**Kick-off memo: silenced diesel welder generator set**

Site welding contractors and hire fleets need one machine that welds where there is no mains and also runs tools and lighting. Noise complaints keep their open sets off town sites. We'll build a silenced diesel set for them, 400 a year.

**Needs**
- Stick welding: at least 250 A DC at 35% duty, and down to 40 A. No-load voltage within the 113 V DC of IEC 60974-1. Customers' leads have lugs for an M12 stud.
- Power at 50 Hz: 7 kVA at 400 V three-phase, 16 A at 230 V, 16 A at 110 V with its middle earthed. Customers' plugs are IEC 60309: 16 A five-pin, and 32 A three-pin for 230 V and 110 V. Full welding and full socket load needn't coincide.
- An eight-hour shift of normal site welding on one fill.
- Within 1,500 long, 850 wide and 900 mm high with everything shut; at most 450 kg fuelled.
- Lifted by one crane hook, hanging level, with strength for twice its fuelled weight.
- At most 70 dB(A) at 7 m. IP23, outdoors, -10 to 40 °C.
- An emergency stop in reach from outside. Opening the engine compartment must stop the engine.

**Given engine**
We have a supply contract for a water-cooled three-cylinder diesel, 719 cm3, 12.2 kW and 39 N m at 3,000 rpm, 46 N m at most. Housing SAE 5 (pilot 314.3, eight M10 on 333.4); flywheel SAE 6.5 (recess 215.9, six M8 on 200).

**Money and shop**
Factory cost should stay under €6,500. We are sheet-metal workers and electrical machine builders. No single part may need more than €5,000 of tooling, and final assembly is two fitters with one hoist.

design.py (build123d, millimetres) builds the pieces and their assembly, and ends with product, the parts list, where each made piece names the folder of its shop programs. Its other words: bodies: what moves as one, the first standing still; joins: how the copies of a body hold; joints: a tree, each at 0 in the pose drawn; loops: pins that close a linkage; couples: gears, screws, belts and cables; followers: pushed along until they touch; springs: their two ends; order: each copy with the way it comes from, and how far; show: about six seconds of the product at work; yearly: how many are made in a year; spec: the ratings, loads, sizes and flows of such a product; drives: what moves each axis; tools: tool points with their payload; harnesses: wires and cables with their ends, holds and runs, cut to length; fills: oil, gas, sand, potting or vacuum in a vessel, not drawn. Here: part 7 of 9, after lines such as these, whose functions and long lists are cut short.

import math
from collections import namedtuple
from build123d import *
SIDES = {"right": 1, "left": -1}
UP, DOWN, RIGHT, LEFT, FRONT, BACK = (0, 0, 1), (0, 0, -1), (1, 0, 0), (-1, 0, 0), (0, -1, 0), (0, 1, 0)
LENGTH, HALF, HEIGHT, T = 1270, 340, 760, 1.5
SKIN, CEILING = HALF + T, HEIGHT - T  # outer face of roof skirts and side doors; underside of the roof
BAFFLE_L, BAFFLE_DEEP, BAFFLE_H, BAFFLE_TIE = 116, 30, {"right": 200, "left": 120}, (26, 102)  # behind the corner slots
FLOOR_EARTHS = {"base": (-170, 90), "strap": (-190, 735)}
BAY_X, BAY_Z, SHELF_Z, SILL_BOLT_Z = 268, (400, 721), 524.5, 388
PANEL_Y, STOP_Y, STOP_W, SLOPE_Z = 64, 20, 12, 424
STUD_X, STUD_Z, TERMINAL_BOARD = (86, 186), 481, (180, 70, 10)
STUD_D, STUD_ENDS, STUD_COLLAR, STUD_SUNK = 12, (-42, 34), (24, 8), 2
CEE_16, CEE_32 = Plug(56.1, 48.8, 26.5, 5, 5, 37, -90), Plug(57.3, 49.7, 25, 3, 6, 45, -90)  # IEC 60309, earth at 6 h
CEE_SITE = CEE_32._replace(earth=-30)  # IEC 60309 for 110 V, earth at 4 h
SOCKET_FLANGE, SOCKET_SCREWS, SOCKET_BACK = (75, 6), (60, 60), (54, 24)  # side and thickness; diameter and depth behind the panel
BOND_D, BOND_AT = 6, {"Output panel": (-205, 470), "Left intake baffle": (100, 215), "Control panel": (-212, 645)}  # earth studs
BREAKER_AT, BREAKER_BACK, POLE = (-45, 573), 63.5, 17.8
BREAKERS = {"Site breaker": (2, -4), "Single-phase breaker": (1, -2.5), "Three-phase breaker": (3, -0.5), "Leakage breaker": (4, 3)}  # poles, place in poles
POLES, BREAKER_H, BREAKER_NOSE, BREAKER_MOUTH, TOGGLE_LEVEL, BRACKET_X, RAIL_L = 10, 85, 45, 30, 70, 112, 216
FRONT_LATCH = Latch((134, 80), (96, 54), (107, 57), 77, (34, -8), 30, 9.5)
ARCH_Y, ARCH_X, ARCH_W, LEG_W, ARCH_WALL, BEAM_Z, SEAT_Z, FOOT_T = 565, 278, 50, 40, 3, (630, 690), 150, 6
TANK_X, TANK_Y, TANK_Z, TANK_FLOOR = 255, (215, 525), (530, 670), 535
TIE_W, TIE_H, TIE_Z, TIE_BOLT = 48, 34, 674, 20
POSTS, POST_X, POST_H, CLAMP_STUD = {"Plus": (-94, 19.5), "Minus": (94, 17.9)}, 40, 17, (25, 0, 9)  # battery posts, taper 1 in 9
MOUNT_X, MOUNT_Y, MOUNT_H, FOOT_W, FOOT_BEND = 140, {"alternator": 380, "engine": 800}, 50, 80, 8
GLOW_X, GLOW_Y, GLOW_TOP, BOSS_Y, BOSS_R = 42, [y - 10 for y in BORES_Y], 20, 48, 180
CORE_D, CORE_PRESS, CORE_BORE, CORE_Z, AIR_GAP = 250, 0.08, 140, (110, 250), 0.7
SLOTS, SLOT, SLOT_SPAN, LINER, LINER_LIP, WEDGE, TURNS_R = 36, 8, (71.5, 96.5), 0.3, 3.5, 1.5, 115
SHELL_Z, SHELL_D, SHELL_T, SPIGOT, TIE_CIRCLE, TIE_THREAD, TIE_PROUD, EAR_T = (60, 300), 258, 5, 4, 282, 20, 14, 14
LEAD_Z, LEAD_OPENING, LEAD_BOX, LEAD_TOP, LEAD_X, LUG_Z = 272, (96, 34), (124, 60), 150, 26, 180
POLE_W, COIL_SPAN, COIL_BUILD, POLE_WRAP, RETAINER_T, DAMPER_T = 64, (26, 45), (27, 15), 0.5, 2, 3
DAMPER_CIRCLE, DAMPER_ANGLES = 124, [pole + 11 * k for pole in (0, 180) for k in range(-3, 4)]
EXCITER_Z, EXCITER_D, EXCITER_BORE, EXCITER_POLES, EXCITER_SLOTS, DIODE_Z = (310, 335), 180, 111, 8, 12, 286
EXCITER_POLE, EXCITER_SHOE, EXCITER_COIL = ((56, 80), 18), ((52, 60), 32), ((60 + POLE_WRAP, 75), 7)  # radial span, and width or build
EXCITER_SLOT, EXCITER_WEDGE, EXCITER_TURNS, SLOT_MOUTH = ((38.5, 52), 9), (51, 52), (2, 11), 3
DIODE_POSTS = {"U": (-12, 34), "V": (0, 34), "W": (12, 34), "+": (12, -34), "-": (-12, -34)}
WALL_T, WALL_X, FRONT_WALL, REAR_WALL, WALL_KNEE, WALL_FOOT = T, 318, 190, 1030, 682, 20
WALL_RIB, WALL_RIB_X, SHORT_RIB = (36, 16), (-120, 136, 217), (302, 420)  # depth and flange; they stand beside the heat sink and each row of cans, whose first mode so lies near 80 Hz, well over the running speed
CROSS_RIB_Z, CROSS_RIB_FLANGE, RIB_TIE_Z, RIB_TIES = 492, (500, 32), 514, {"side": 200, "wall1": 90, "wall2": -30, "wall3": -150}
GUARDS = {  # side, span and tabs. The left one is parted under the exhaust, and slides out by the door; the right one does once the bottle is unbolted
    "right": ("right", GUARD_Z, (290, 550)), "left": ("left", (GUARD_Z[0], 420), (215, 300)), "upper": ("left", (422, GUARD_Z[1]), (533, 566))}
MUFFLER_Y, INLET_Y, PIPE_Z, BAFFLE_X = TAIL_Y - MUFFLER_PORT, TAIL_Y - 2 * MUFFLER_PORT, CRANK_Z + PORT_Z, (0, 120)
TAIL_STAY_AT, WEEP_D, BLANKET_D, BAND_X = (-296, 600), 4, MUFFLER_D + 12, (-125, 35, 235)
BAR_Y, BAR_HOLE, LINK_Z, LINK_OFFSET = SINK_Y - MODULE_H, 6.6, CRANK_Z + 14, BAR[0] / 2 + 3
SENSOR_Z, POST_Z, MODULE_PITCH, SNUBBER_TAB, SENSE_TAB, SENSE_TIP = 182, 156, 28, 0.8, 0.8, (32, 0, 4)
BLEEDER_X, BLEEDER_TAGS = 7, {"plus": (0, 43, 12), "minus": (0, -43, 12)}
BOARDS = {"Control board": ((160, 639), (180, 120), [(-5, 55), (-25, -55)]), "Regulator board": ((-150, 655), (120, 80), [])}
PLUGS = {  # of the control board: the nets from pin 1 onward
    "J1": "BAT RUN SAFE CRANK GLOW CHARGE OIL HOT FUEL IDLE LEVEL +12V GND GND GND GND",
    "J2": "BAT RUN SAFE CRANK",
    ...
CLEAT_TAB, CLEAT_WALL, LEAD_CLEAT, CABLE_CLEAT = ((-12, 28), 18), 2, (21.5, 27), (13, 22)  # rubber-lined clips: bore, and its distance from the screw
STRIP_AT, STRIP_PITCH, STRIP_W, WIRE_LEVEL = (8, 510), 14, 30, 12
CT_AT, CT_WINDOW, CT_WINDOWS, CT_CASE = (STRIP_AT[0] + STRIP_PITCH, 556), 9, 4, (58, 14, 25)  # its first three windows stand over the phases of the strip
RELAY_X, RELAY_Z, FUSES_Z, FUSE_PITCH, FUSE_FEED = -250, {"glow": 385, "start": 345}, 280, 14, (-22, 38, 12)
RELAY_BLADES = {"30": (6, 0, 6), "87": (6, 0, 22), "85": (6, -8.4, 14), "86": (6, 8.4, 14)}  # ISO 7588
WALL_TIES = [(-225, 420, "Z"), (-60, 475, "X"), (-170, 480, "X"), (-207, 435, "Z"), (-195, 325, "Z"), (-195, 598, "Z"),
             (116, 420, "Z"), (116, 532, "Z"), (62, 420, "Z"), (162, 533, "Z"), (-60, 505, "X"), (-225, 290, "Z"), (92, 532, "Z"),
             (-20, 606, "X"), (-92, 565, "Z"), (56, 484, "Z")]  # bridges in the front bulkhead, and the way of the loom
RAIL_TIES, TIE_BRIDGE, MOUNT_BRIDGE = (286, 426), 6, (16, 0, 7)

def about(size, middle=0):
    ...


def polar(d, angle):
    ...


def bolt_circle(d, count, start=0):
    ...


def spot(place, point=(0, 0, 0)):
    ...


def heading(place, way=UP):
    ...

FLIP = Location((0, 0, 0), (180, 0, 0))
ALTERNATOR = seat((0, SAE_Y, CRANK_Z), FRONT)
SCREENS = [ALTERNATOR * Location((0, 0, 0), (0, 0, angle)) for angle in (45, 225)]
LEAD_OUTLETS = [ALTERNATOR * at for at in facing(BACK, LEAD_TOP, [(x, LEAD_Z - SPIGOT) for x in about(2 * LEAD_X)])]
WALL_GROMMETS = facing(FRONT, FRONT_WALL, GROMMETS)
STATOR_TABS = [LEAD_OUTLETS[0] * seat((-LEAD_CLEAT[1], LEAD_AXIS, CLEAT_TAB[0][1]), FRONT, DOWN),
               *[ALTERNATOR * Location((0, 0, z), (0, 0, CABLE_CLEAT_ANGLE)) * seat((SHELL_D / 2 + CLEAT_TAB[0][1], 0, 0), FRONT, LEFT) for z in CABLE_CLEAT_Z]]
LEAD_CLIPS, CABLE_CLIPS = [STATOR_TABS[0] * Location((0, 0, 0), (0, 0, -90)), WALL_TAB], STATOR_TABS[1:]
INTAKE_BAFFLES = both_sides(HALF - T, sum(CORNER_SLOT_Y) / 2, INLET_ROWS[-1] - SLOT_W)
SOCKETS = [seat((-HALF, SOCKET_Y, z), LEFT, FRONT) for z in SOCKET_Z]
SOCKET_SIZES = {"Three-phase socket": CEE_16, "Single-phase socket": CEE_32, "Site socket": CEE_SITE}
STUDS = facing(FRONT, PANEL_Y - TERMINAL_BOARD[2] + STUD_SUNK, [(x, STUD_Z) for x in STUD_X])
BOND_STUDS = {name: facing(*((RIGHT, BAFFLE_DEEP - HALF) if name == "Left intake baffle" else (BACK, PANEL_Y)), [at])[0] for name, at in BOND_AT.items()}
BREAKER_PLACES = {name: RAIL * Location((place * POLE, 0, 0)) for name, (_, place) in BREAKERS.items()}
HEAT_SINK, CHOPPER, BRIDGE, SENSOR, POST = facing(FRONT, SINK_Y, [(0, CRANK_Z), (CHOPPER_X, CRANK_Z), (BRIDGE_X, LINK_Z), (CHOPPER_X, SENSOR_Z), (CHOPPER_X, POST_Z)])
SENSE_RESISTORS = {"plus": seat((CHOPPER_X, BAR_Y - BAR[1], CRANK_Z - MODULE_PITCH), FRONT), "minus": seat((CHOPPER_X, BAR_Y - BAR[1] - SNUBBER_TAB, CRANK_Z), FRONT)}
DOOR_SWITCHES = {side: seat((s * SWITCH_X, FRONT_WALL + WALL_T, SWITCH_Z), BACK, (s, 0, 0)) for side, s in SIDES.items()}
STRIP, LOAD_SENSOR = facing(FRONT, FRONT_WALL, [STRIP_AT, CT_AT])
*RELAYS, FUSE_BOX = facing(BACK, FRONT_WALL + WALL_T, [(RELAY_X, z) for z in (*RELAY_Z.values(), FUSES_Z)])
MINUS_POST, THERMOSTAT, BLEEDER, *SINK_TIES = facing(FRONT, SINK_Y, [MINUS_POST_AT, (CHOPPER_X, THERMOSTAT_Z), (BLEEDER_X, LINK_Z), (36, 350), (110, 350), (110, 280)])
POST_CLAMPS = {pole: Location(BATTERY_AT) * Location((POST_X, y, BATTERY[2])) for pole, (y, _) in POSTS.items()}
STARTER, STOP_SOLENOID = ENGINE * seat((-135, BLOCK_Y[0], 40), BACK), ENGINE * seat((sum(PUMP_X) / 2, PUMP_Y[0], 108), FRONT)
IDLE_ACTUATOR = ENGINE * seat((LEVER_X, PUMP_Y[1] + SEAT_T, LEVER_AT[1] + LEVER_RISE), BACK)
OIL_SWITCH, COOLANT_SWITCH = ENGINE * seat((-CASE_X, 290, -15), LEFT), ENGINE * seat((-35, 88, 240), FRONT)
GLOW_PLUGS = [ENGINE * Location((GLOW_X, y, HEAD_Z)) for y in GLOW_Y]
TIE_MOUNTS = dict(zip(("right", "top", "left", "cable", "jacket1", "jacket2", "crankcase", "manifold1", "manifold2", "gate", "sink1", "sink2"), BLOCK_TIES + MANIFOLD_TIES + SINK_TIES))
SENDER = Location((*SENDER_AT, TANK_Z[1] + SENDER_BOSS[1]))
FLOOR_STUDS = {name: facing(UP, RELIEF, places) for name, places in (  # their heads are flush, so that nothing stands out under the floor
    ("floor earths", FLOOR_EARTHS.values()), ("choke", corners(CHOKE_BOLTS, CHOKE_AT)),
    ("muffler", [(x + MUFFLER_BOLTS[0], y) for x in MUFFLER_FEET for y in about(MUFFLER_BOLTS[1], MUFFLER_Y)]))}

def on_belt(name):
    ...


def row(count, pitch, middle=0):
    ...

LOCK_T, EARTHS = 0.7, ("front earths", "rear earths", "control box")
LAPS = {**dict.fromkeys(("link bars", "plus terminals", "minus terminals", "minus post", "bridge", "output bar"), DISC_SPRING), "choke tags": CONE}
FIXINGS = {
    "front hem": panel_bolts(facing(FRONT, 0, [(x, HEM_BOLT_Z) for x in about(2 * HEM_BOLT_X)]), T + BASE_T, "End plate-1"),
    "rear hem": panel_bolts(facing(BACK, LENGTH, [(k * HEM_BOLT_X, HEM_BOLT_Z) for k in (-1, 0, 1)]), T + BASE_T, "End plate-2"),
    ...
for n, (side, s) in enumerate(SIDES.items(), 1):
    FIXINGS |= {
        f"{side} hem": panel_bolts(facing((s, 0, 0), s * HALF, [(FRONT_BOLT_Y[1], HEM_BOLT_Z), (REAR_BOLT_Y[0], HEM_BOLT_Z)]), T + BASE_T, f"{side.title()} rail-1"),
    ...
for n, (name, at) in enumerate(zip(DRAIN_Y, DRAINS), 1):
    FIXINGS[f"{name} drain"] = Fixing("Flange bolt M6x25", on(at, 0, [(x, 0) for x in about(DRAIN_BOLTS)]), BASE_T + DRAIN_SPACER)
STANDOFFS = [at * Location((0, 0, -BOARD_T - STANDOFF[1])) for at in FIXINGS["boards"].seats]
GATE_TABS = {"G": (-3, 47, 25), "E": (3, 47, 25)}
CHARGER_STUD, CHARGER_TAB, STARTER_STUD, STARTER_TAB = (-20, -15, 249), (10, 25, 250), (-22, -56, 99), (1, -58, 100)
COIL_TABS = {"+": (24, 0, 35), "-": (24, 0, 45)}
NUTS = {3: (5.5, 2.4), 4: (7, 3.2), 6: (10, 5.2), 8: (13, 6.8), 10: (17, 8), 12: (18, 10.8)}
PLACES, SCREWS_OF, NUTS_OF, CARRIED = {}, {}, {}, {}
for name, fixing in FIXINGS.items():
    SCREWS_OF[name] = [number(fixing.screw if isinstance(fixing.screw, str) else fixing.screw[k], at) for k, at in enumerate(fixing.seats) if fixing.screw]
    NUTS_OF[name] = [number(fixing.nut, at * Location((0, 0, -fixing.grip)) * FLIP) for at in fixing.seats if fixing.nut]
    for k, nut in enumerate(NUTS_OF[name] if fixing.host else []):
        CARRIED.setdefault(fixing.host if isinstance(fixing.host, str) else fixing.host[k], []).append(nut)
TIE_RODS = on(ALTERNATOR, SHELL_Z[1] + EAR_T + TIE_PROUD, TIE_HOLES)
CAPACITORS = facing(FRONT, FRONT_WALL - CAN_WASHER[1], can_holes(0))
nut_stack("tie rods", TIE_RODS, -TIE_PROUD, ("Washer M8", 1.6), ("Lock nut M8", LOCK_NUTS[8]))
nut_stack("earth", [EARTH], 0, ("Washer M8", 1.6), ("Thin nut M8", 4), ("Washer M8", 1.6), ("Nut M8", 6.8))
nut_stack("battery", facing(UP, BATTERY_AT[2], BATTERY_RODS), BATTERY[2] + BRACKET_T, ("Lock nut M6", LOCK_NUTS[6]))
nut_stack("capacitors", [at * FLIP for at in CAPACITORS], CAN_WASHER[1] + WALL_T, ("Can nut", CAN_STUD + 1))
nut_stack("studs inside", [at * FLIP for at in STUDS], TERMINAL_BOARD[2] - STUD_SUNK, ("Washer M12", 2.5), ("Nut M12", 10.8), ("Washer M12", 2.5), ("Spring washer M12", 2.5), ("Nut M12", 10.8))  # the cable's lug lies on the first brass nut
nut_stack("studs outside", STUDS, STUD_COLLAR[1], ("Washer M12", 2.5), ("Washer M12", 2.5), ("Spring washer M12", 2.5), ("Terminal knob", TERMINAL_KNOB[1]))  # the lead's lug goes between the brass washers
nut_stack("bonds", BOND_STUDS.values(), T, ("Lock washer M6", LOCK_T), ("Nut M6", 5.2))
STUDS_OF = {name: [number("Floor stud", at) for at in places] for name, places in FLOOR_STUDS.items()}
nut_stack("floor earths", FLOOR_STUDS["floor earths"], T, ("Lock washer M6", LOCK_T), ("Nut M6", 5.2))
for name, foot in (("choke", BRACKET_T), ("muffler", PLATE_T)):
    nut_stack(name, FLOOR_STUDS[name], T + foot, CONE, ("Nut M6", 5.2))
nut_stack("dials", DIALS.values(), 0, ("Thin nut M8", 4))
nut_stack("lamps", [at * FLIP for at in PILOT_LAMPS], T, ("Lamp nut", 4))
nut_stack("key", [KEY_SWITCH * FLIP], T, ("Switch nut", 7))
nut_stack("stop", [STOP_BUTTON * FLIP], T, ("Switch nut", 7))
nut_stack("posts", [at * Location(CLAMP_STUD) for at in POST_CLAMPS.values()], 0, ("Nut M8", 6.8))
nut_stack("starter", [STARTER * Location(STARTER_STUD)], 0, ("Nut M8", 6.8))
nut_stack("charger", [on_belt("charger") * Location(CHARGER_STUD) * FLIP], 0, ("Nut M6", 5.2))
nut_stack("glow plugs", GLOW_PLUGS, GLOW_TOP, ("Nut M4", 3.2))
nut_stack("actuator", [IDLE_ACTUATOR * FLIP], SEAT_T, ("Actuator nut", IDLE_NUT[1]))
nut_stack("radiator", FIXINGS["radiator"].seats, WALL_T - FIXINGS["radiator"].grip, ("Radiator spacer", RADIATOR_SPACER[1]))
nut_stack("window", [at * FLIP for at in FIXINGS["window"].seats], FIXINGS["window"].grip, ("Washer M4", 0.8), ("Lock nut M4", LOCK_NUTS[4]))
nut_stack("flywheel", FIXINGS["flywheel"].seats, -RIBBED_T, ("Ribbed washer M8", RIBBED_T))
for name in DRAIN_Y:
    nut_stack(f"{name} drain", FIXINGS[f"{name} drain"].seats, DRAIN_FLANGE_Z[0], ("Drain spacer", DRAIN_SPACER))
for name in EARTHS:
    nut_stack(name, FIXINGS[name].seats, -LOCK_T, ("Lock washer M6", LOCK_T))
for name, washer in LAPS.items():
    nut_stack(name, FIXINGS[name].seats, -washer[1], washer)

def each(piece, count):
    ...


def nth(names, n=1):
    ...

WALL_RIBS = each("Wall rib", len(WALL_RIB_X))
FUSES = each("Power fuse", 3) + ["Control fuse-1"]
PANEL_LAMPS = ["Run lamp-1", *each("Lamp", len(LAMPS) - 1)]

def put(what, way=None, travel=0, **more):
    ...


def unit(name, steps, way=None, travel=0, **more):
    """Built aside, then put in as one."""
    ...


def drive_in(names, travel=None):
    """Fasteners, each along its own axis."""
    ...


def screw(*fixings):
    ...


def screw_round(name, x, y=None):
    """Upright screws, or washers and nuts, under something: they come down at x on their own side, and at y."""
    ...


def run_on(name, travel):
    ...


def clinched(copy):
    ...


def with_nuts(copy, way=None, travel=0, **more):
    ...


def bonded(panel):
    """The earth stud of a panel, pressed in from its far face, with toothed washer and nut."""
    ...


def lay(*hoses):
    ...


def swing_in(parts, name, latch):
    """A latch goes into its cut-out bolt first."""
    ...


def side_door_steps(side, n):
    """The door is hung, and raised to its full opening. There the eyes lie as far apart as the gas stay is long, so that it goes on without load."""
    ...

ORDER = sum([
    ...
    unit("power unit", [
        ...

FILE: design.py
        unit("rotor", [
            put("Rotor shaft-1"),
            unit("field", [put("Rotor core-1"), put("Damper plate-1", BACK, 10), put("Damper plate-2", FRONT, 10), put(each("Damper bar", len(DAMPER_ANGLES)), FRONT, 160),
                           put(each("Pole insulation", 2), in_place="wound"), put(each("Field coil", 2), in_place="wound"),
                           put(each("Retainer liner", 2), FRONT, 180), put(each("Coil retainer", 2), FRONT, 180)], FRONT, 300),
            put("Exciter key-1", RIGHT, 20), put("Rotating rectifier-1", FRONT, 100),
            unit("exciter rotor", [put("Exciter rotor core-1"), put(each("Exciter liner", EXCITER_SLOTS), FRONT, 40), put("Exciter rotor winding-1", in_place="wound"),
                                   put(each("Exciter wedge", EXCITER_SLOTS), FRONT, 50)], FRONT, 80),
            put("Circlip-1", FRONT, 40), put(nth("Bearing inner ring, Bearing outer ring"), FRONT, 30), put("Shaft key-1", RIGHT, 20), put("Alternator fan-1", BACK, 90), put("Drive hub-1", BACK, 50),
            put("Drive disc-2", BACK, 10), put("Drive disc-1", BACK, 10), screw("hub"),
        ], FRONT, 60), run_on("flywheel", 6), screw("flywheel"),
        unit("fan housing", [put("Adaptor-1"), *[put(f"Fan screen-{n}", heading(at, RIGHT), 160) for n, at in enumerate(SCREENS, 1)], screw("screens")], FRONT, 400), screw("adaptor"),
        unit("stator", [
            put("Stator shell-1"), put("Alternator foot-1", DOWN, 60), put(nth("Lead box, Sling lug"), UP, 40),
            *[with_nuts(f"Stator tab-{n}", heading(at, LEFT), 40) for n, at in enumerate(STATOR_TABS, 1)],
            unit("wound core", [put("Stator core-1"), put(each("Slot liner", SLOTS), FRONT, 160), put("Welding winding-1", in_place="wound"), put(each("Slot separator", SLOTS), FRONT, 200),
                                put(each("Phase barrier", 2), in_place="wound"), put("Auxiliary winding-1", in_place="wound"), put(each("Slot wedge", SLOTS), FRONT, 200)], FRONT, 240),
            put("Core pin-1", RIGHT, 15), put("Core pin-2", LEFT, 15), put(nth("Cable grommet, Stator grommet", 2), UP, 10),
        ], FRONT, 330),  # it slides over the rotor on a sleeve of 0.5 film, which keeps the air gap and is drawn out before the end shield goes on

        unit("end shield", [
            put("End bracket-1"), put("Bearing O-ring-1", BACK, 30),
            unit("exciter field", [put("Exciter stator core-1"), put(each("Exciter pole insulation", EXCITER_POLES), in_place="wound"), put(each("Exciter coil", EXCITER_POLES), in_place="wound"),
                                   put(each("Exciter magnet", 2), BACK, 40)], BACK, 60), screw("exciter"),
        ], FRONT, 90),
        put(each("Tie rod", 4), FRONT, 290), run_on("tie rods", 20),
    ], UP, 300), screw_round("mounts", MOUNT_X + 60), lay("Oil drain hose", "Breather hose"),
    unit("arch", [
        put("Arch beam-1"), put("Lifting loop-1", UP, 80), put(each("Arch leg", 2), DOWN, 20), put(each("Arch foot", 2), DOWN, 20), put(each("Stay boss", 2), BACK, 10),
        *[with_nuts(rail, FRONT, 20) for rail in each("Tank rail", 2)], *[with_nuts(stay, BACK, 20) for stay in each("Radiator stay", 2)],
        with_nuts("Cleaner bracket-1", DOWN, 20), with_nuts("Filter bracket-1", BACK, 20), with_nuts("Hose tab-1", BACK, 20), with_nuts("Hose tab-2", RIGHT, 20), put("Loop seal-1", UP, 100),
    ], UP, 600), *[screw_round(f"{side} arch foot", SKIN) for side in SIDES],
    unit("rear wall", [clinched("Rear bulkhead-1"), put("Fan shroud-1", FRONT, 40), put("Pad shield-1", BACK, 20), put(["Loom grommet-2", "Hose grommet-1"], FRONT, 10)], path=[[0, 0, 2], [0, 25, 0], [0, 0, 750]]),
    screw("rear bulkhead", "right radiator stay", "left radiator stay"),
    put("Radiator pad-1", BACK, 30), run_on("radiator", 20), put("Radiator-1", BACK, 60), screw("radiator"), put("Radiator cap-1", UP, 20), lay("Top hose", "Bottom hose", "Coolant drain hose"),
    *[put(f"{name.title()} belt guard-1", path=[[0, -1, 0], [360 * SIDES[side], 0, 0]]) for name, (side, *_) in GUARDS.items()], screw("guards"), put("Overflow bottle-1", FRONT, 30), screw("bottle"),
    unit("muffler", [
        put("Muffler shell-1"), put("Muffler baffle-1", LEFT, 160), put("Muffler baffle-2", RIGHT, 160), put("Muffler head-1", LEFT, 10), put("Muffler end-1", RIGHT, 10),
        put(nth("Muffler inlet, Tailpipe"), LEFT, 360), put(each("Muffler foot", 2), DOWN, 30), put("Tailpipe stay-1", LEFT, 40),
        put(nth("Muffler blanket, Inlet wrap, Tailpipe wrap"), in_place="wound"), put(each("Blanket band", len(BAND_X)), in_place="opened"),
    ], path=[[0, 0, 12], [0, 10, 0], [0, 0, 750]]), screw_round("muffler", 298, MUFFLER_Y - 72), screw("tailpipe"), lay("Overflow hose"),
    unit("exhaust", [put("Exhaust pipe-1"), put("Exhaust flange-1", RIGHT, 20), put(nth("Flex joint, Flex braid"), BACK, 40), put("Exhaust gasket-1", RIGHT, 10)], FRONT, 55), screw("exhaust flange"),
    put("Exhaust clamp-1", in_place="opened"), put("Exhaust wrap-1", in_place="wound"),
    unit("choke", [
        put("Choke core-1"), unit("choke winding", [put("Choke former-1"), put("Choke coil-1", in_place="wound"), put(each("Choke tag", 2), UP, 70), screw("choke tags")], UP, 90), put("Choke spacer-1", UP, 10), put("Choke yoke-1", UP, 10),
        put("Choke frame-1", BACK, 40), put("Choke frame-2", FRONT, 40), screw("choke core"),
    ], UP, 200), run_on("choke", 14),
    unit("power wall", [
        clinched("Front bulkhead-1"), put(each("Standoff", len(STANDOFFS)), BACK, 15), put([*WALL_RIBS, "Short wall rib-1"], BACK, 50), put("Cross rib-1", BACK, 50), with_nuts("Wall tab-1", FRONT, 30),
        put("Intake ring-1", BACK, 20), put(nth("Cable grommet, Stator grommet, Loom grommet"), FRONT, 10),
        *[put(nth("Door switch, Door switch plunger", n), BACK, 20) for n in (1, 2)], screw("door switches"),
        put("Heat sink-1", FRONT, 40), screw("heat sink"), put([*nth("Chopper module, Bridge module, Thermostat, Bleeder"), *each("Bar insulator", 2), *each("Tie mount", len(TIE_MOUNTS))[-len(SINK_TIES):]], FRONT, 20),
        screw("modules", "bleeder", "bridge", "sink ties"),
        put(each("Can washer", len(CAPACITORS)), FRONT, 10), put(each("Capacitor", len(CAPACITORS)), FRONT, 30), run_on("capacitors", 20),
        unit("sensed bar", [put("Current sensor-1"), put("Output bar-1", UP, 60)], FRONT, 40), put("Sense resistor-1", FRONT, 20), screw("sensor", "output bar"),
        put("Plus link bar-1", FRONT, 20), screw("plus terminals"), put("Link film-1", FRONT, 20), put(each("Link spacer", len(CAPACITORS)), FRONT, 20), put("Minus link bar-1", FRONT, 20),
        put("Snubber-1", FRONT, 20), put("Sense resistor-2", FRONT, 20), screw("minus terminals", "minus post", "link bars"), put(nth(", ".join(BOARDS)), FRONT, 20), screw("boards"),
        put(nth("Terminal strip, Load sensor"), FRONT, 20), screw("strip", "front earths", "rear earths"),
        put([*each("Relay", 2), "Fuse box-1"], BACK, 20), screw("relays", "fuse feed"), put(FUSES, BACK, 10),
        unit("breakers", [
            clinched("Breaker bracket-1"),
            unit("rail", [put("Breaker rail-1"), *[put(nth(f"{name}, {name} toggle"), RIGHT, 220) for name in BREAKERS], put("Comb-1", DOWN, 15)], FRONT, 80), screw("rail"),
        ], path=[[0, 0, -3], [0, -40, 0]]), screw("breaker bracket"),
    ], path=[[0, -38, 0], [0, 0, 750]]),
    *[put(copy, path=[[0, 0, 120], [0, 50, 0], [math.copysign(250, spot(at)[0]), 0, 0]]) for copy, at in zip(SCREWS_OF["front bulkhead"], FIXINGS["front bulkhead"].seats)], screw("right tank rail", "left tank rail"),
    *[put(nth("Lead clip, Lead clip liner", n), in_place="opened") for n in (1, 2)], drive_in(SCREWS_OF["lead clips"][:1]), put(SCREWS_OF["lead clips"][1], path=[[-20, 0, 0], [0, -200, 0]]),
    put("Battery-1", path=[[0, 0, 110], [-170, 0, 0]]), put(SCREWS_OF["battery rods"], path=[[0, 0, 112], [-70, 0, 0]]), put("Battery clamp-1", UP, 30), run_on("battery", 20),
    put(nth("Plus clamp, Minus clamp"), UP, 25), run_on("posts", 14), put(nth("Post cover, Minus post cover"), UP, 25),
    *[put(nth("Cable clip, Cable clip liner", n), in_place="opened") for n in (1, 2)], screw("cable clips"),
    unit("tank", [
        put("Tank trough-1"), put(each("Tank baffle", 2), UP, 130), put(nth("Fuel nipple, Drain nipple"), DOWN, 10), put("Fuel nipple-2", BACK, 10), put("Tank cover-1", UP, 150),
        put(nth("Filler neck, Sender boss"), UP, 10), put("Fuel sender-1", UP, 150),
    ], path=[[0, -10, 0], [0, 0, 280]]), screw("right tank", "left tank"),
    put("Fuel filter-1", BACK, 20), screw("fuel filter"), put("Air cleaner-1", path=[[0, 0, 2], [250, 0, 0]]), screw("air cleaner"),
    lay("Air hose", "Suction hose", "Feed hose", "Return hose", "Tank drain hose"),
    unit("control box", [put("Control box-1"), with_nuts("Panel frame-1", FRONT, 20), put("Box grommet-1", RIGHT, 10)], FRONT, 150), screw("control box"),
    unit("outlets", [
        clinched("Output panel-1"), with_nuts("Flap tab-1", FRONT, 70), put("Flap stop-1", FRONT, 70), bonded("Output panel"),
        unit("terminals", [put("Terminal board-1"), put(each("Welding stud", 2), FRONT, 50), run_on("studs inside", 40), run_on("studs outside", 40)], FRONT, 110), screw("terminal board"),
    ], FRONT, 120), screw("output panel"),
    unit("terminal cover", [put(nth("Flap hinge fixed leaf, Flap hinge moving leaf")), drive_in(NUTS_OF["flap hinge"]), put("Terminal flap-1", FRONT, 10)], FRONT, 60), screw("flap hinge", "flap"),
    unit("controls", [
        put("Control panel-1"), bonded("Control panel"), put(nth("Idle switch, Idle switch rocker"), FRONT, 60),
        *[put(nth("Potentiometer, Potentiometer shaft", n), BACK, 30) for n in (1, 2)], run_on("dials", 30), put(each("Knob", 2), FRONT, 30),
        put(nth("Key switch, Key"), FRONT, 30), run_on("key", 20), put("Contact block-1", BACK, 20),
        put(PANEL_LAMPS, FRONT, 30), run_on("lamps", 30), put(each("Meter", 2), FRONT, 50), put(each("Meter clip", 2), BACK, 50),
    ], FRONT, 150), screw("control panel"),
    unit("control end", [
        clinched("Front panel-1"), *[put(f"Handle pad-{n}", path=[[-40 * s, 5, 0], [0, 150, 0]]) for n, s in enumerate(SIDES.values(), 1)], put("Handle-1", FRONT, 20),
        put("Right intake baffle-1", LEFT, 40), unit("left baffle", [put("Left intake baffle-1"), bonded("Left intake baffle")], RIGHT, 40),
        unit("hood", [put("Control hood-1"), put("Door stop-1", FRONT, 30)], BACK, 200),
        put("Door seal-1", FRONT, 30), put("Jamb seal-1", RIGHT, 30), put("Jamb seal-2", LEFT, 30), put("Rating plate-1", FRONT, 10), screw("rating plate"), put("Front lining-1", BACK, 30),
        *[put(nth(f"{name}, {name} lid"), LEFT, 40) for name in SOCKET_SIZES], screw("sockets"),
        put(nth("Stop switch, Stop button"), LEFT, 30), run_on("stop", 30), put("Stop contact block-1", path=[[14, 0, 0], [0, 100, 0]]),
    ], FRONT, 200), screw("front hem", "sill"), run_on("earth", 20),
    unit("rear end", [clinched("Rear panel-1"), put("Rear lining-1", FRONT, 30), put("Jamb seal-3", RIGHT, 30), put("Jamb seal-4", LEFT, 30)], BACK, 220), screw("rear hem", "right hem", "left hem"),
    unit("top", [
        put("Roof-1"), with_nuts("Right roof stiffener-1", LEFT, 40), with_nuts("Left roof stiffener-1", RIGHT, 40),
        unit("well", [put("Well floor-1"), put("Well wall-1", UP, 10), put("Well wall-2", UP, 70), put("Drain nipple-2", DOWN, 10)], DOWN, 130),
        put("Neck grommet-1", UP, 80), put("Skirt lining-1", LEFT, 60), put("Skirt lining-2", RIGHT, 60), put("Roof lining-1", DOWN, 130), put(each("Head seal", 2), DOWN, 20),
    ], UP, 140), screw("roof front", "roof rear"), lay("Well drain hose"), put(each("P-clip", 2), in_place="opened"),
    put(SCREWS_OF["hose tabs"][0], path=[[0, -65, 0], [150, 0, 0]]), put(SCREWS_OF["hose tabs"][1], path=[[20, 0, 0], [0, 0, -40], [-150, 0, 0]]), put("Fuel strainer-1", UP, 100), put("Fuel cap-1", UP, 40),
    *[side_door_steps(side, n) for n, side in enumerate(SIDES, 1)],
    unit("control door", [
        clinched("Control door-1"), put("Window gasket-1", BACK, 20), put("Window-1", BACK, 20), screw("window"), run_on("window", 12),
        swing_in(nth("Control latch case, Control latch paddle, Control latch bolt, Control latch spring"), "control", FRONT_LATCH),
        put(each("Control hinge fixed leaf", 2) + each("Control hinge moving leaf", 2), FRONT, 10), screw("control door leaves"),
    ], turn={"at": [BAY_X - STOP_W, STOP_Y, 0], "axis": list(UP), "angle": 2.5}, path=[[-10, 0, 0], [0, -60, 0]]), screw("control frame leaves"),
], [])


# Wiring. A number in a run is the free length to the next end or hold.

def wire_ends(copy, by, place, out, pins):
    """Single wire ends on a copy that stands at a place; out and the pins are in its coordinates."""
    points = {pin: spot(place, at) for pin, at in pins.items()}
    return {"on": copy, "by": by, "at": [round(sum(c) / len(points), 2) for c in zip(*points.values())], "out": heading(place, out), "pins": points}


def lug(copy, d, place, out):
    return {"on": copy, "by": f"ring M{d}", "at": spot(place), "out": list(out), "row": heading(place)}


def screwed_lug(fixing, k, out, d=6):
    return lug(SCREWS_OF[fixing][k], d, FIXINGS[fixing].seats[k] * Location((0, 0, -LAPS[fixing][1] if fixing in LAPS else 0)), out)


def tube_lug(fixing, k, out):
    return {**screwed_lug(fixing, k, out), "mm2": 50}  # tubular cable lug 50-6


def plug(copy, by, place, at, out, across):
    return {"on": copy, "by": by, "at": spot(place, at), "out": heading(place, out), "row": heading(place, across)}


def header(reference, board="Control board-1"):
    return {"board": board, "ref": reference}


def breakout(at, along):
    return {"at": list(at), "along": list(along)}


def wall_tie(k, y):
    x, z, way = WALL_TIES[k]
    return {"tie": "Front bulkhead-1", **breakout((x, y, z), RIGHT if way == "X" else UP)}


def mount_tie(name, radius):
    (x, _, top), place = MOUNT_BRIDGE, TIE_MOUNTS[name]
    return {"tie": f"Tie mount-{list(TIE_MOUNTS).index(name) + 1}", **breakout(spot(place, (x, 0, top + radius)), heading(place, BACK))}


def in_grommet(copy, place):
    return {"by": copy, **breakout(spot(place, (0, 0, -WALL_T / 2)), heading(place))}


def in_clip(copy, place, cleat):
    bore, reach = cleat
    return {"by": copy, **breakout(spot(place, (-reach, 0, bore / 2 + CLEAT_WALL)), heading(place, BACK))}


def taped(copy, at, along):
    return {"by": "tape", "on": copy, **breakout(at, along)}


def in_line(by, at, out, across, mates):
    """One half of a plug pair."""
    return {"by": by, "at": list(at), "out": list(out), "row": list(across), "mates": mates}


def stud_lug(n, out):
    """On the first brass nut behind the terminal board."""
    return lug(f"Welding stud-{n}", STUD_D, STUDS[n - 1] * FLIP * Location((0, 0, TERMINAL_BOARD[2] - STUD_SUNK + 2.5 + NUTS[STUD_D][1])), out)


def floor_lug(name, out):
    k = list(FLOOR_EARTHS).index(name)
    return lug(STUDS_OF["floor earths"][k], BOND_D, FLOOR_STUDS["floor earths"][k] * Location((0, 0, T + LOCK_T)), out)


def at_step(after, end):
    return {**end, "after": after}


def on_panel(x, z, along):
    return {"by": "tape", "on": "Control panel-1", "after": "@controls", **breakout((x, PANEL_Y + T + 3.5, z), along)}


def breaker_ends(name, poles, side=1, only=None):
    """The upper (1) or lower (-1) terminals."""
    pins = {pole: (x, side * BREAKER_H / 2, BREAKER_MOUTH) for pole, x in zip(poles, row(len(poles), POLE)) if only in (None, pole)}
    return wire_ends(f"{name}-1", "ferrule", BREAKER_PLACES[name], (0, side, 0), pins)


def strip_ends(side, poles):
    return wire_ends("Terminal strip-1", "ferrule", STRIP, (0, side, 0), {pole: (x, side * STRIP_W / 2, WIRE_LEVEL) for pole, x in zip(("N", *PHASES), row(4, STRIP_PITCH)) if pole in poles})


def socket_ends(copy, place, size, poles):
    """IEC 60309-2: on the face of a socket the contacts follow the earth clockwise, L1, L2, L3, N, or L, N."""
    contacts = [polar(size.circle, size.earth - 360 * k / size.pins) for k in range(size.pins)]
    return wire_ends(copy, "ferrule", place, DOWN, {pole: (*at, -SOCKET_BACK[1]) for pole, at in zip(("PE", *poles), contacts)})


def through_sensor(window, *along):
    return [spot(LOAD_SENSOR, (row(CT_WINDOWS, STRIP_PITCH)[window], y, WIRE_LEVEL)) for y in along]


def bond_lug(panel, out):
    return lug(f"Bond stud-{list(BOND_STUDS).index(panel) + 1}", BOND_D, BOND_STUDS[panel] * Location((0, 0, T + LOCK_T)), out)


def contact_ends(name, place, side):
    return wire_ends(f"{name}-1", "ferrule", place, (0, side, 0), {pole: (x, 19 * side, -47.5) for pole, x in zip(("run", "start"), about(10))})


def run(*via, cover=None):
    return {"via": [list(p) if isinstance(p, tuple) else p for p in via], **({"cover": cover} if cover else {})}


def harness(name, after, ends, runs, wires, **holds):
    return {"name": name, "after": after, "ends": ends, "holds": holds, "runs": runs, "wires": wires}


def lead(name, after, net, size, amps, start, end, *via):
    """A harness of one wire."""
    return harness(name, after, {"a": start, "b": end}, [run("a", *via, "b")], [[net, "a.1", "b.1", size, amps]])


PHASES = ("L1", "L2", "L3")
MAINS, MAINS_AMPS = {"L1": "brown", "L2": "black", "L3": "grey", "N": "blue"}, {"L1": 13, "L2": 13, "L3": 20, "N": 20}  # the leakage breaker limits the sum of the red socket and the blue one, which hangs on L3
SITE, SITE_AMPS = {"B": "black", "A": "brown"}, 20  # ends of the 110 V winding, each 55 V from earth
WELDING_AMPS = round(300 * math.sqrt(0.35))  # 300 A at 35% duty, given as the steady current that heats alike
PHASE_AMPS, WELDING_CABLE = round(WELDING_AMPS * math.sqrt(2 / 3)), "50 mm2 silicone"
ROTOR_WIRE, BOND, PANEL_BOND = "1 mm2 PTFE", "6 mm2 flex green-yellow", "4 mm2 flex green-yellow"
BEHIND_WALL, FIELD_LEAD, FIELD_AMPS = FRONT_WALL + WALL_T, (34, CORE_Z[1] + 14), 6

ALTERNATOR_WIRING = [
    harness("Exciter rotor leads", "Circlip-1", {
        "winding": wire_ends("Exciter rotor winding-1", "lead", ALTERNATOR, DOWN, {phase: (DIODE_POSTS[phase][0], 49.5, EXCITER_Z[0] - EXCITER_TURNS[1]) for phase in "UVW"}),
        "diodes": wire_ends("Rotating rectifier-1", "solder", ALTERNATOR, BACK, {phase: (DIODE_POSTS[phase][0], DIODE_POSTS[phase][1] + 2, DIODE_Z - 6) for phase in "UVW"}),
    }, [run("winding", 27, "diodes")], [[f"EX_{phase}", f"winding.{phase}", f"diodes.{phase}", f"{ROTOR_WIRE} white", 5] for phase in "UVW"]),
    *[lead(f"Field lead {pole}", "Circlip-1", f"FIELD{pole}", f"{ROTOR_WIRE} {colour}", FIELD_AMPS,
           wire_ends(f"Field coil-{n}", "lead", ALTERNATOR, (-s, 0, 0), {"1": (s * COIL_SPAN[0], -FIELD_LEAD[0], FIELD_LEAD[1])}),
           wire_ends("Rotating rectifier-1", "solder", ALTERNATOR, DOWN, {"1": (*DIODE_POSTS[pole], DIODE_Z - 8)}), 22) for n, s, pole, colour in ((1, 1, "+", "red"), (2, -1, "-", "black"))],
    lead("Field link", "Circlip-1", "FIELD_LINK", f"{ROTOR_WIRE} white", FIELD_AMPS,
         *[wire_ends(f"Field coil-{n}", "lead", ALTERNATOR, (-s, 0, 0), {"1": (s * COIL_SPAN[0], *FIELD_LEAD)}) for n, s in enumerate(SIDES.values(), 1)], 55),
    harness("Welding leads", "Lead clip-2", {  # clipped at the stator and at the bulkhead; the loop between takes the engine's movement
        "winding": wire_ends("Welding winding-1", "lead", ALTERNATOR, BACK, {phase: (x - LEAD_X, 112, LEAD_Z - SPIGOT + z) for phase, (x, z) in zip("UVW", bolt_circle(12, 3, -90))}),
        **{phase: screwed_lug("bridge", k, LEFT) for k, phase in enumerate("UVW")},
    }, [
        run("winding", 67, "stator", 295, (-50, 312, 488), (-120, 300, 478), (-165, 255, 438), "bulkhead", 100, "wall", 25, "fork"),
        run("fork", 150, "U"), run("fork", 122, "V"), run("fork", 104, "W"),
    ], [[f"WELD_{phase}", f"winding.{phase}", f"{phase}.1", "35 mm2 silicone black", PHASE_AMPS] for phase in "UVW"],
        **{name: in_clip(f"Lead clip liner-{n}", at, LEAD_CLEAT) for n, (name, at) in enumerate(zip(("stator", "wall"), LEAD_CLIPS), 1)},
        bulkhead=in_grommet("Cable grommet-1", WALL_GROMMETS[0]), fork=breakout((-170, 135, 337), DOWN)),
    harness("Stator leads", "@power wall", {
        "winding": wire_ends("Auxiliary winding-1", "lead", ALTERNATOR, BACK,
                             {pin: (LEAD_X + x, 102, z) for pin, (x, z) in zip((*MAINS, "TAP", "TAP_N", "A", "B"), [(x, z) for z in (280, 285) for x in row(4, 5)])}),
        "exciter": wire_ends("Exciter coil-3", "lead", ALTERNATOR, BACK, {pin: (x, EXCITER_COIL[0][1], EXCITER_Z[0] - EXCITER_COIL[1] + 1) for pin, x in zip(("F+", "F-"), about(6))}),  # the eight coils are wound in one length
        "strip": strip_ends(-1, MAINS), "earth": screwed_lug("front earths", 0, RIGHT), "regulator": header("J1", "Regulator board-1"), **{f"site{pole}": breaker_ends("Site breaker", SITE, only=pole) for pole in SITE},
    }, [
        run("winding", 52, "outlet"), run("exciter", 95, (3, 284, 352), (10, 298, 366), "outlet", cover="sleeve"),
        run("outlet", 150, (LEAD_X, 285, 429), "bulkhead", 56, "fork", cover="braid"),
        run("fork", 56, "strip"), run("fork", 125, (0, 150, 465), (-15, 178, 420), "earth"),
        run("fork", 120, (-10, 155, 482), "wall", 85, (-90, 182, 522), "riser", 150, (-75, 168, 602), (-40, 168, 630), "regulator", cover="sleeve"),
        run("riser", 175, (-104, 160, 615), (-122, 125, 655), "siteB"),
        run("fork", 65, "beside", 170, *through_sensor(3, -9, 9), (22, 186, 600), "over", 200, (-62, 150, 640), (-95, 122, 675), "siteA"),
    ], [
        *[[pole, f"winding.{pole}", f"strip.{pole}", f"4 mm2 silicone {colour}", MAINS_AMPS[pole]] for pole, colour in MAINS.items()],
        ["N>PE", "strip.N", "earth.1", "4 mm2 silicone green-yellow"],  # earths the star point ahead of the leakage breaker; twin ferrule
        *[[f"LOW_{pole}", f"winding.{pole}", f"site{pole}.{pole}", f"4 mm2 silicone {colour}", SITE_AMPS] for pole, colour in SITE.items()],
        ["TAP", "winding.TAP", "regulator.4", "2.5 mm2 silicone violet", 1.3], ["N", "winding.TAP_N", "regulator.3", "2.5 mm2 silicone blue", 1.3],  # thicker than the winding, as far as the fuse
        ["F+", "exciter.F+", "regulator.2", "0.75 mm2 silicone red", 1.3], ["F-", "exciter.F-", "regulator.1", "0.75 mm2 silicone white", 1.3],
    ], outlet=in_grommet("Stator grommet-2", LEAD_OUTLETS[1]), bulkhead=in_grommet("Stator grommet-1", WALL_GROMMETS[1]),
        fork=breakout((LEAD_X, 148, 452), UP), **{name: wall_tie(k, FRONT_WALL - r) for name, k, r in (("wall", 10, 5.5), ("over", 13, 2.5), ("riser", 14, 5.5), ("beside", 15, 2.5))}),
    lead("Stator bond", "@power wall", "PE", BOND, 0, lug(NUTS_OF["tie rods", 1][0], 8, TIE_RODS[0] * Location((0, 0, 1.6 - TIE_PROUD)), UP), screwed_lug("rear earths", 0, UP), 170, (92, 240, 440)),
    lead("Base bond", "@power wall", "PE", BOND, 0, screwed_lug("front earths", 2, DOWN), floor_lug("base", BACK), 140),
    lead("Output panel bond", "@terminals", "PE", PANEL_BOND, 0, at_step("@outlets", screwed_lug("front earths", 3, DOWN)), bond_lug("Output panel", UP), 190, (-205, 130, 530)),
    lead("Control panel bond", "@control box", "PE", PANEL_BOND, 0, screwed_lug("front earths", 4, DOWN), bond_lug("Control panel", DOWN), 330, (-235, 165, 590), (-245, 125, 555), (-205, 130, 570), (-190, 95, 560)),
]

SOCKET_PLUG, STOP_PLUG = ("Powerpole 2x4", (-235, 45, 205)), ("Deutsch 4", (-305, 30, 640))  # latched pairs, where the front panel parts from the set; the earth contact makes first
OUTLET_WIRES = [  # from pin 1 of the plug onward: net, source, socket, wire and amps
    *[(f"OUT_{pole}", f"three.{pole}", f"red.{pole}", f"2.5 mm2 silicone {MAINS[pole]}", 11.5) for pole in PHASES],
    ("OUT_L", "single.L", "blue.L", "4 mm2 silicone brown", MAINS_AMPS["L3"]), ("OUT_N", "neutral.N", "blue.N", "4 mm2 silicone blue", MAINS_AMPS["N"]),
    *[(f"SITE_{pole}", f"site.{pole}", f"yellow.{pole}", f"4 mm2 silicone {colour}", SITE_AMPS) for pole, colour in SITE.items()],
    ("PE", "earth.1", "earth.1", PANEL_BOND, 0),
]
POWER_WIRING = [
    lead("Choke cable", "@power wall", "CHOPPED", f"{WELDING_CABLE} red", WELDING_AMPS, tube_lug("output bar", 1, RIGHT), tube_lug("choke tags", 0, LEFT), 113),
    # Both go onto their studs on the bench. Their other lugs face the open front, and are bolted before the front panel goes on.
    lead("Plus cable", "@terminals", "WELD+", f"{WELDING_CABLE} red", WELDING_AMPS, at_step("@outlets", tube_lug("choke tags", 1, UP)), stud_lug(2, DOWN), 310, (212, 50, 280)),
    lead("Minus cable", "@terminals", "ARC-", f"{WELDING_CABLE} black", WELDING_AMPS, at_step("@outlets", tube_lug("minus post", 0, (-0.8, 0, 0.6))), stud_lug(1, (-0.8, 0, -0.6)), 145, (45, 88, 413)),
    *[lead(f"Bleeder {pole}", "@breakers", net, f"1.5 mm2 silicone {colour}", 0.2, wire_ends("Bleeder-1", "solder", BLEEDER, (0, s, 0), {"1": BLEEDER_TAGS[pole]}), screwed_lug("link bars", k, (0, 0, s)),
           110, (-20, 98, LINK_Z + 68 * s)) for pole, net, colour, k, s in (("plus", "LINK+", "red", 0, 1), ("minus", "ARC-", "black", 2, -1))],
    harness("Breaker feed", "@breakers", {**{pole: strip_ends(1, (pole,)) for pole in MAINS}, "breaker": breaker_ends("Leakage breaker", MAINS)},
            [run("N", 95, (-13, 170, 560), "fork"), *[run(pole, 95, *through_sensor(k, 8), "fork") for k, pole in enumerate(PHASES)], run("fork", 130, (8, 135, 662), "breaker", cover="sleeve")],
            [[pole, f"{pole}.{pole}", f"breaker.{pole}", f"4 mm2 silicone {colour}", MAINS_AMPS[pole]] for pole, colour in MAINS.items()], fork=breakout((8, 170, 615), UP)),
    harness("Outlets", "@power wall", {  # its loop lets the front panel come 150 forward, where a hand parts the plugs
        "three": breaker_ends("Three-phase breaker", PHASES), "single": breaker_ends("Single-phase breaker", ("L",)), "neutral": breaker_ends("Leakage breaker", MAINS, -1, "N"),
        "site": breaker_ends("Site breaker", SITE, -1), "earth": screwed_lug("front earths", 1, UP), "plug": at_step("@control end", in_line(*SOCKET_PLUG, RIGHT, UP, "Sockets.plug")),
    }, [
        run("three", 150, (-66, 122, 645), "fork", cover="sleeve"), run("single", 135, (-92, 115, 640), "fork"), run("fork", 130, (-122, 165, 495), "wall1"), run("site", 135, "wall1"),
        run("neutral", 165, (20, 110, 490), (-25, 165, 470), "behind", 115, "wall1"), run("wall1", 95, "wall2", 135, "wall3", cover="sleeve"), run("wall3", 130, "earth"),
        run("wall3", 340, (-200, 165, 200), (-165, 135, 150), (-160, 75, 170), "plug", cover="sleeve"),
    ], [[net, source, f"plug.{n}", size, amps] for n, (net, source, _, size, amps) in enumerate(OUTLET_WIRES, 1)],
        fork=breakout((-110, 144, 556), DOWN), **{name: wall_tie(k, FRONT_WALL - r) for name, k, r in (("behind", 1, 2.5), ("wall1", 2, 8), ("wall2", 0, 8), ("wall3", 11, 8))}),
    harness("Sockets", "Stop contact block-1", {  # wired on the bench, with the back of the front panel open
        "plug": in_line(*SOCKET_PLUG, LEFT, UP, "Outlets.plug"), "earth": bond_lug("Left intake baffle", FRONT),
        "red": socket_ends("Three-phase socket-1", SOCKETS[0], CEE_16, MAINS),
        "blue": socket_ends("Single-phase socket-1", SOCKETS[1], CEE_32, ("L", "N")),
        "yellow": socket_ends("Site socket-1", SOCKETS[2], CEE_SITE, SITE),
    }, [
        run("plug", 95, "baffle", 160, "hood", 130, "red"), run("baffle", 115, "earth"), run("baffle", 110, (-280, 55, 315), "yellow"), run("hood", 100, (-280, 55, 440), "blue"),
    ], [
        *[[net, f"plug.{n}", socket, size, amps] for n, (net, _, socket, size, amps) in enumerate(OUTLET_WIRES, 1)],
        ["OUT_N", "blue.N", "red.N", "4 mm2 silicone blue", 11.5], ["PE", "earth.1", "yellow.PE", PANEL_BOND],
        ["PE", "yellow.PE", "blue.PE", PANEL_BOND], ["PE", "blue.PE", "red.PE", "2.5 mm2 flex green-yellow"],  # looped on in twin ferrules
    ], baffle={"tie": "Left intake baffle-1", **breakout(spot(INTAKE_BAFFLES[1], (-BAFFLE_DEEP - 8, *BAFFLE_TIE)), UP)}, hood=taped("Control hood-1", (-BAY_X - T - 7, 35, 420), UP)),
    harness("Starter cable", "Cable clip-2", {"battery": lug("Plus clamp-1", 8, POST_CLAMPS["Plus"] * Location(CLAMP_STUD), BACK), "starter": lug("Starter-1", 8, STARTER * Location(STARTER_STUD), LEFT)},
            [run("battery", 220, (-150, 335, 320), "stator1", 112, "stator2", 185, (-125, 570, 405), "housing", 212, (-192, 680, 358), (-226, 722, 352), "starter", cover="conduit 10")],
            [["B+", "battery.1", "starter.1", "25 mm2 flex red", 50]],  # 150 A while it cranks
            **{f"stator{n}": in_clip(f"Cable clip liner-{n}", at, CABLE_CLEAT) for n, at in enumerate(CABLE_CLIPS, 1)}, housing=mount_tie("cable", 7)),
    lead("Earth cable", "Minus clamp-1", "GND", "25 mm2 flex black", 50, lug("Minus clamp-1", 8, POST_CLAMPS["Minus"] * Location(CLAMP_STUD), BACK), screwed_lug("engine earth", 0, FRONT, 10), 150),
    lead("Earth strap", "Minus clamp-1", "GND", "25 mm2 flex black", 3, screwed_lug("engine earth", 0, DOWN, 10), floor_lug("strap", FRONT), 310, (-180, 625, 70)),  # from the engine across its mounts to the base
    lead("Fuse feed", "Plus clamp-1", "B+", "10 mm2 flex red", 25, lug("Plus clamp-1", 8, POST_CLAMPS["Plus"] * Location(CLAMP_STUD), FRONT), screwed_lug("fuse feed", 0, RIGHT, 5), 135),
]

ENGINE_LOOM = harness("Engine loom", "@tank", {
    "board": header("J1"), "earth": screwed_lug("rear earths", 1, UP),
    "fuses": wire_ends("Fuse box-1", "spade 6.3", FUSE_BOX, RIGHT, {way: (6, y, WIRE_LEVEL) for way, y in zip(("glow", "start", "charge", "control"), row(4, FUSE_PITCH))}),
    **{name: wire_ends(f"Relay-{n}", "spade 6.3", at, RIGHT, RELAY_BLADES) for n, (name, at) in enumerate(zip(RELAY_Z, RELAYS), 1)},
    **{side: wire_ends(f"Door switch-{n}", "ferrule", at, LEFT, {"13": (-55, -3, 15), "14": (-55, 3, 15)}) for n, (side, at) in enumerate(DOOR_SWITCHES.items(), 1)},
    "sender": plug("Fuel sender-1", "Superseal 2", SENDER, (0, -22, 20.5), FRONT, RIGHT),
    "starter": wire_ends("Starter-1", "spade 6.3", STARTER, UP, {"50": STARTER_TAB}),
    "charger": lug("Charging alternator-1", 6, on_belt("charger") * Location(CHARGER_STUD) * FLIP, RIGHT),
    "lamp": wire_ends("Charging alternator-1", "spade 6.3", on_belt("charger"), DOWN, {"1": CHARGER_TAB}),
    "oil": wire_ends("Oil switch-1", "spade 6.3", OIL_SWITCH, UP, {"1": (0, 0, 27)}),
    "coolant": wire_ends("Coolant switch-1", "spade 6.3", COOLANT_SWITCH, UP, {"1": (0, 0, 27)}),
    "plugs": lug("Glow plug-1", 4, GLOW_PLUGS[0] * Location((0, 0, GLOW_TOP)), FRONT),
    "stop": wire_ends("Stop solenoid-1", "spade 6.3", STOP_SOLENOID, RIGHT, COIL_TABS),
    "idle": wire_ends("Idle actuator-1", "spade 6.3", IDLE_ACTUATOR, RIGHT, COIL_TABS),
}, [
    run("board", 39, "front", 110, (165, 155, 485), "bulkhead", 140, (160, 232, 475), (130, 240, 508), "wall1", cover="ties"),
    run("bulkhead", 115, (172, 228, 470), (168, 238, 502), "side", 115, (232, 235, 490), (226, 212, 455), "right", cover="sleeve"),
    run("wall1", 125, "wall2", 125, "wall3", 150, (-220, 232, 512), "rail1", 145, "rail2", 325, (-205, 515, 485), (-105, 560, 445), "housing", cover="braid"),
    run("wall3", 150, (-192, 236, 522), (-195, 205, 532), "wall6", 138, (-195, 203, 678), "tank", 92, "sender", cover="sleeve"),
    run("wall3", 140, (-205, 236, 480), "left"),
    run("wall3", 135, (-198, 236, 485), "wall4", 115, "wall5", 90, "earth"), run("wall4", 65, "glow"), run("wall4", 110, "start"), run("wall5", 67, "fuses"),
    run("housing", 130, (-70, 600, 445), (-38, 610, 485), "coolant"),
    run("housing", 135, "jacket1", 75, "jacket2", cover="braid"),
    run("jacket2", 120, (-100, 815, 370), (-128, 808, 352), "starter"), run("jacket2", 115, (-100, 820, 398), "charger"), run("jacket1", 135, (-120, 780, 380), "lamp"),
    run("jacket2", 130, (-90, 835, 350), "crankcase", 125, (-125, 860, 255), (-160, 872, 245), "oil", cover="sleeve"),
    run("housing", 120, (-65, 598, 434), "top", cover="braid"), run("top", 150, (30, 635, 475), (42, 668, 530), "plugs", cover="sleeve"),
    run("top", 142, (65, 617, 430), "shoulder", 146, (125, 655, 395), "manifold1", 146, "manifold2", 150, (125, 882, 450), (192, 884, 446), "idle", cover="sleeve"),
    run("shoulder", 150, (160, 640, 368), (182, 685, 358), "stop", cover="sleeve"),
], [
    ["BAT", "fuses.control", "board.1", "1 mm2 red", 3], ["GND", "board.16", "earth.1", "1 mm2 black", 3],
    ["RUN", "board.2", "right.13", "0.75 mm2 orange", 0.3], ["DOORS", "right.14", "left.13", "0.75 mm2 orange", 0.3], ["SAFE", "left.14", "board.3", "0.75 mm2 orange", 0.3],
    ["CRANK", "board.4", "start.86", "0.75 mm2 white", 0.2], ["GND", "start.85", "earth.1", "0.75 mm2 black", 0.2],
    ["START_FEED", "fuses.start", "start.30", "4 mm2 red", 12], ["START", "start.87", "starter.50", "4 mm2 white", 12],
    ["+12V", "board.12", "glow.86", "0.75 mm2 red", 0.2], ["GLOW", "glow.85", "board.5", "0.75 mm2 yellow", 0.2],
    ["GLOW_FEED", "fuses.glow", "glow.30", "4 mm2 red", 12], ["PLUGS", "glow.87", "plugs.1", "4 mm2 yellow", 12],  # 21 A for ten seconds
    ["CHARGE_FEED", "charger.1", "fuses.charge", "4 mm2 red", 14], ["CHARGE", "lamp.1", "board.6", "0.75 mm2 blue", 0.1],
    ["OIL", "oil.1", "board.7", "0.75 mm2 brown"], ["HOT", "coolant.1", "board.8", "0.75 mm2 violet"],
    ["LEVEL", "sender.1", "board.11", "0.75 mm2 grey"], ["GND", "sender.2", "board.13", "0.75 mm2 black"],
    ["FUEL", "board.9", "stop.+", "0.75 mm2 green", 1], ["GND", "stop.-", "board.14", "0.75 mm2 black", 1],
    ["IDLE", "board.10", "idle.+", "0.75 mm2 pink", 1.5], ["GND", "idle.-", "board.15", "0.75 mm2 black", 1.5],
], **{name: {"tie": "Cross rib-1", **breakout((x, BEHIND_WALL + WALL_RIB[0] + (3 if name == "side" else 6.5), RIB_TIE_Z), RIGHT)} for name, x in RIB_TIES.items()},
    **{f"wall{k + 1}": wall_tie(k, BEHIND_WALL + r) for k, r in enumerate((6, 5.5, 3), 3)},
    **{f"rail{n}": {"tie": "Tank rail-2", **breakout((TIE_W / 2 - ARCH_X + 7, y, TANK_Z[0] - TIE_BOLT), BACK)} for n, y in enumerate(RAIL_TIES, 1)},
    front=wall_tie(9, FRONT_WALL - 6.5), bulkhead=in_grommet("Loom grommet-1", WALL_GROMMETS[2]), housing=mount_tie("left", 7), shoulder=mount_tie("right", 3.5),
    **{name: mount_tie(name, r) for name, r in (("top", 4.5), ("jacket1", 5), ("jacket2", 5), ("crankcase", 2), ("manifold1", 3), ("manifold2", 3))},
    tank={"by": "tape", "on": "Tank cover-1", **breakout((-190, 248, TANK_Z[1] + 3), BACK)})

SIGNAL = "0.25 mm2"
STOP_WIRES = [("KEYED", "keyed.run", "stop.run", "1 mm2 orange", 3), ("RUN", "board.2", "stopped.run", "1 mm2 orange", 3),
              ("KEYED_START", "keyed.start", "stop.start", "1 mm2 white", 0.2), ("CRANK", "board.4", "stopped.start", "1 mm2 white", 0.2)]
CONTROL_WIRING = [
    harness("Gate", "@breakers", {"board": header("J6"), "chopper": wire_ends("Chopper module-1", "spade 2.8", CHOPPER, UP, GATE_TABS)},
            [run("board", 95, (92, 145, 570), "upper", 122, "wall", 115, (56, 140, 385), "sink", 92, (58, 75, 322), "chopper", cover="twisted")],
            [[net, f"board.{n}", f"chopper.{net}", f"0.5 mm2 {colour}", 0.1] for n, net, colour in ((1, "G", "yellow"), (2, "E", "white"))],
            upper=wall_tie(12, FRONT_WALL - 2.5), wall=wall_tie(8, FRONT_WALL - 2.5), sink=mount_tie("gate", 2)),
    harness("Sensing", "@breakers", {
        "board": header("J7"), "sensor": plug("Current sensor-1", "JST XH 3", SENSOR, (24, 0, 30), RIGHT, UP),
        "thermostat": wire_ends("Thermostat-1", "spade 4.8", THERMOSTAT, RIGHT, {"1": (14, -4, 10), "2": (14, 4, 10)}),
        **{pole: wire_ends(f"Sense resistor-{n}", "solder", at, RIGHT, {"1": SENSE_TIP}) for n, (pole, at) in enumerate(SENSE_RESISTORS.items(), 1)},
    }, [
        run("board", 90, (118, 152, 570), "upper", 117, "wall", 115, (122, 140, 385), "edge", 75, (134, 108, 315), "sink", cover="sleeve"), run("sink", 70, (124, 104, 308), "thermostat"),
        run("sink", 125, (126, 100, 200), "sensor"), run("sink", 95, (128, 100, 228), "plus"), run("sink", 120, (130, 100, 228), (126, 76, 234), "minus"),
    ], [[net, f"board.{n}", to, f"{SIGNAL} {colour}", 0.02] for n, (net, to, colour) in enumerate(zip(
        PLUGS["J7"].split(), ("sensor.1", "sensor.2", "sensor.3", "thermostat.1", "thermostat.2", "plus.1", "minus.1"), ("red", "white", "black", "violet", "black", "orange", "blue")), 1)],
        wall=wall_tie(6, FRONT_WALL - 3), upper=wall_tie(7, FRONT_WALL - 3), edge=mount_tie("sink1", 3), sink=mount_tie("sink2", 3)),
    harness("Load sensing", "@breakers", {"board": header("J8"), "sensor": wire_ends("Load sensor-1", "lead", LOAD_SENSOR, UP, {str(n): (x, 0, CT_CASE[2]) for n, x in enumerate(row(5, 2, 19), 1)})},
            [run("board", 135, (66, 146, 620), (48, 142, 580), "sensor", cover="sleeve")],
            [[net, f"board.{n}", f"sensor.{n}", f"{SIGNAL} {colour}"] for n, (net, colour) in enumerate(zip(PLUGS["J8"].split(), ("brown", "white", "grey", "yellow", "black")), 1)]),
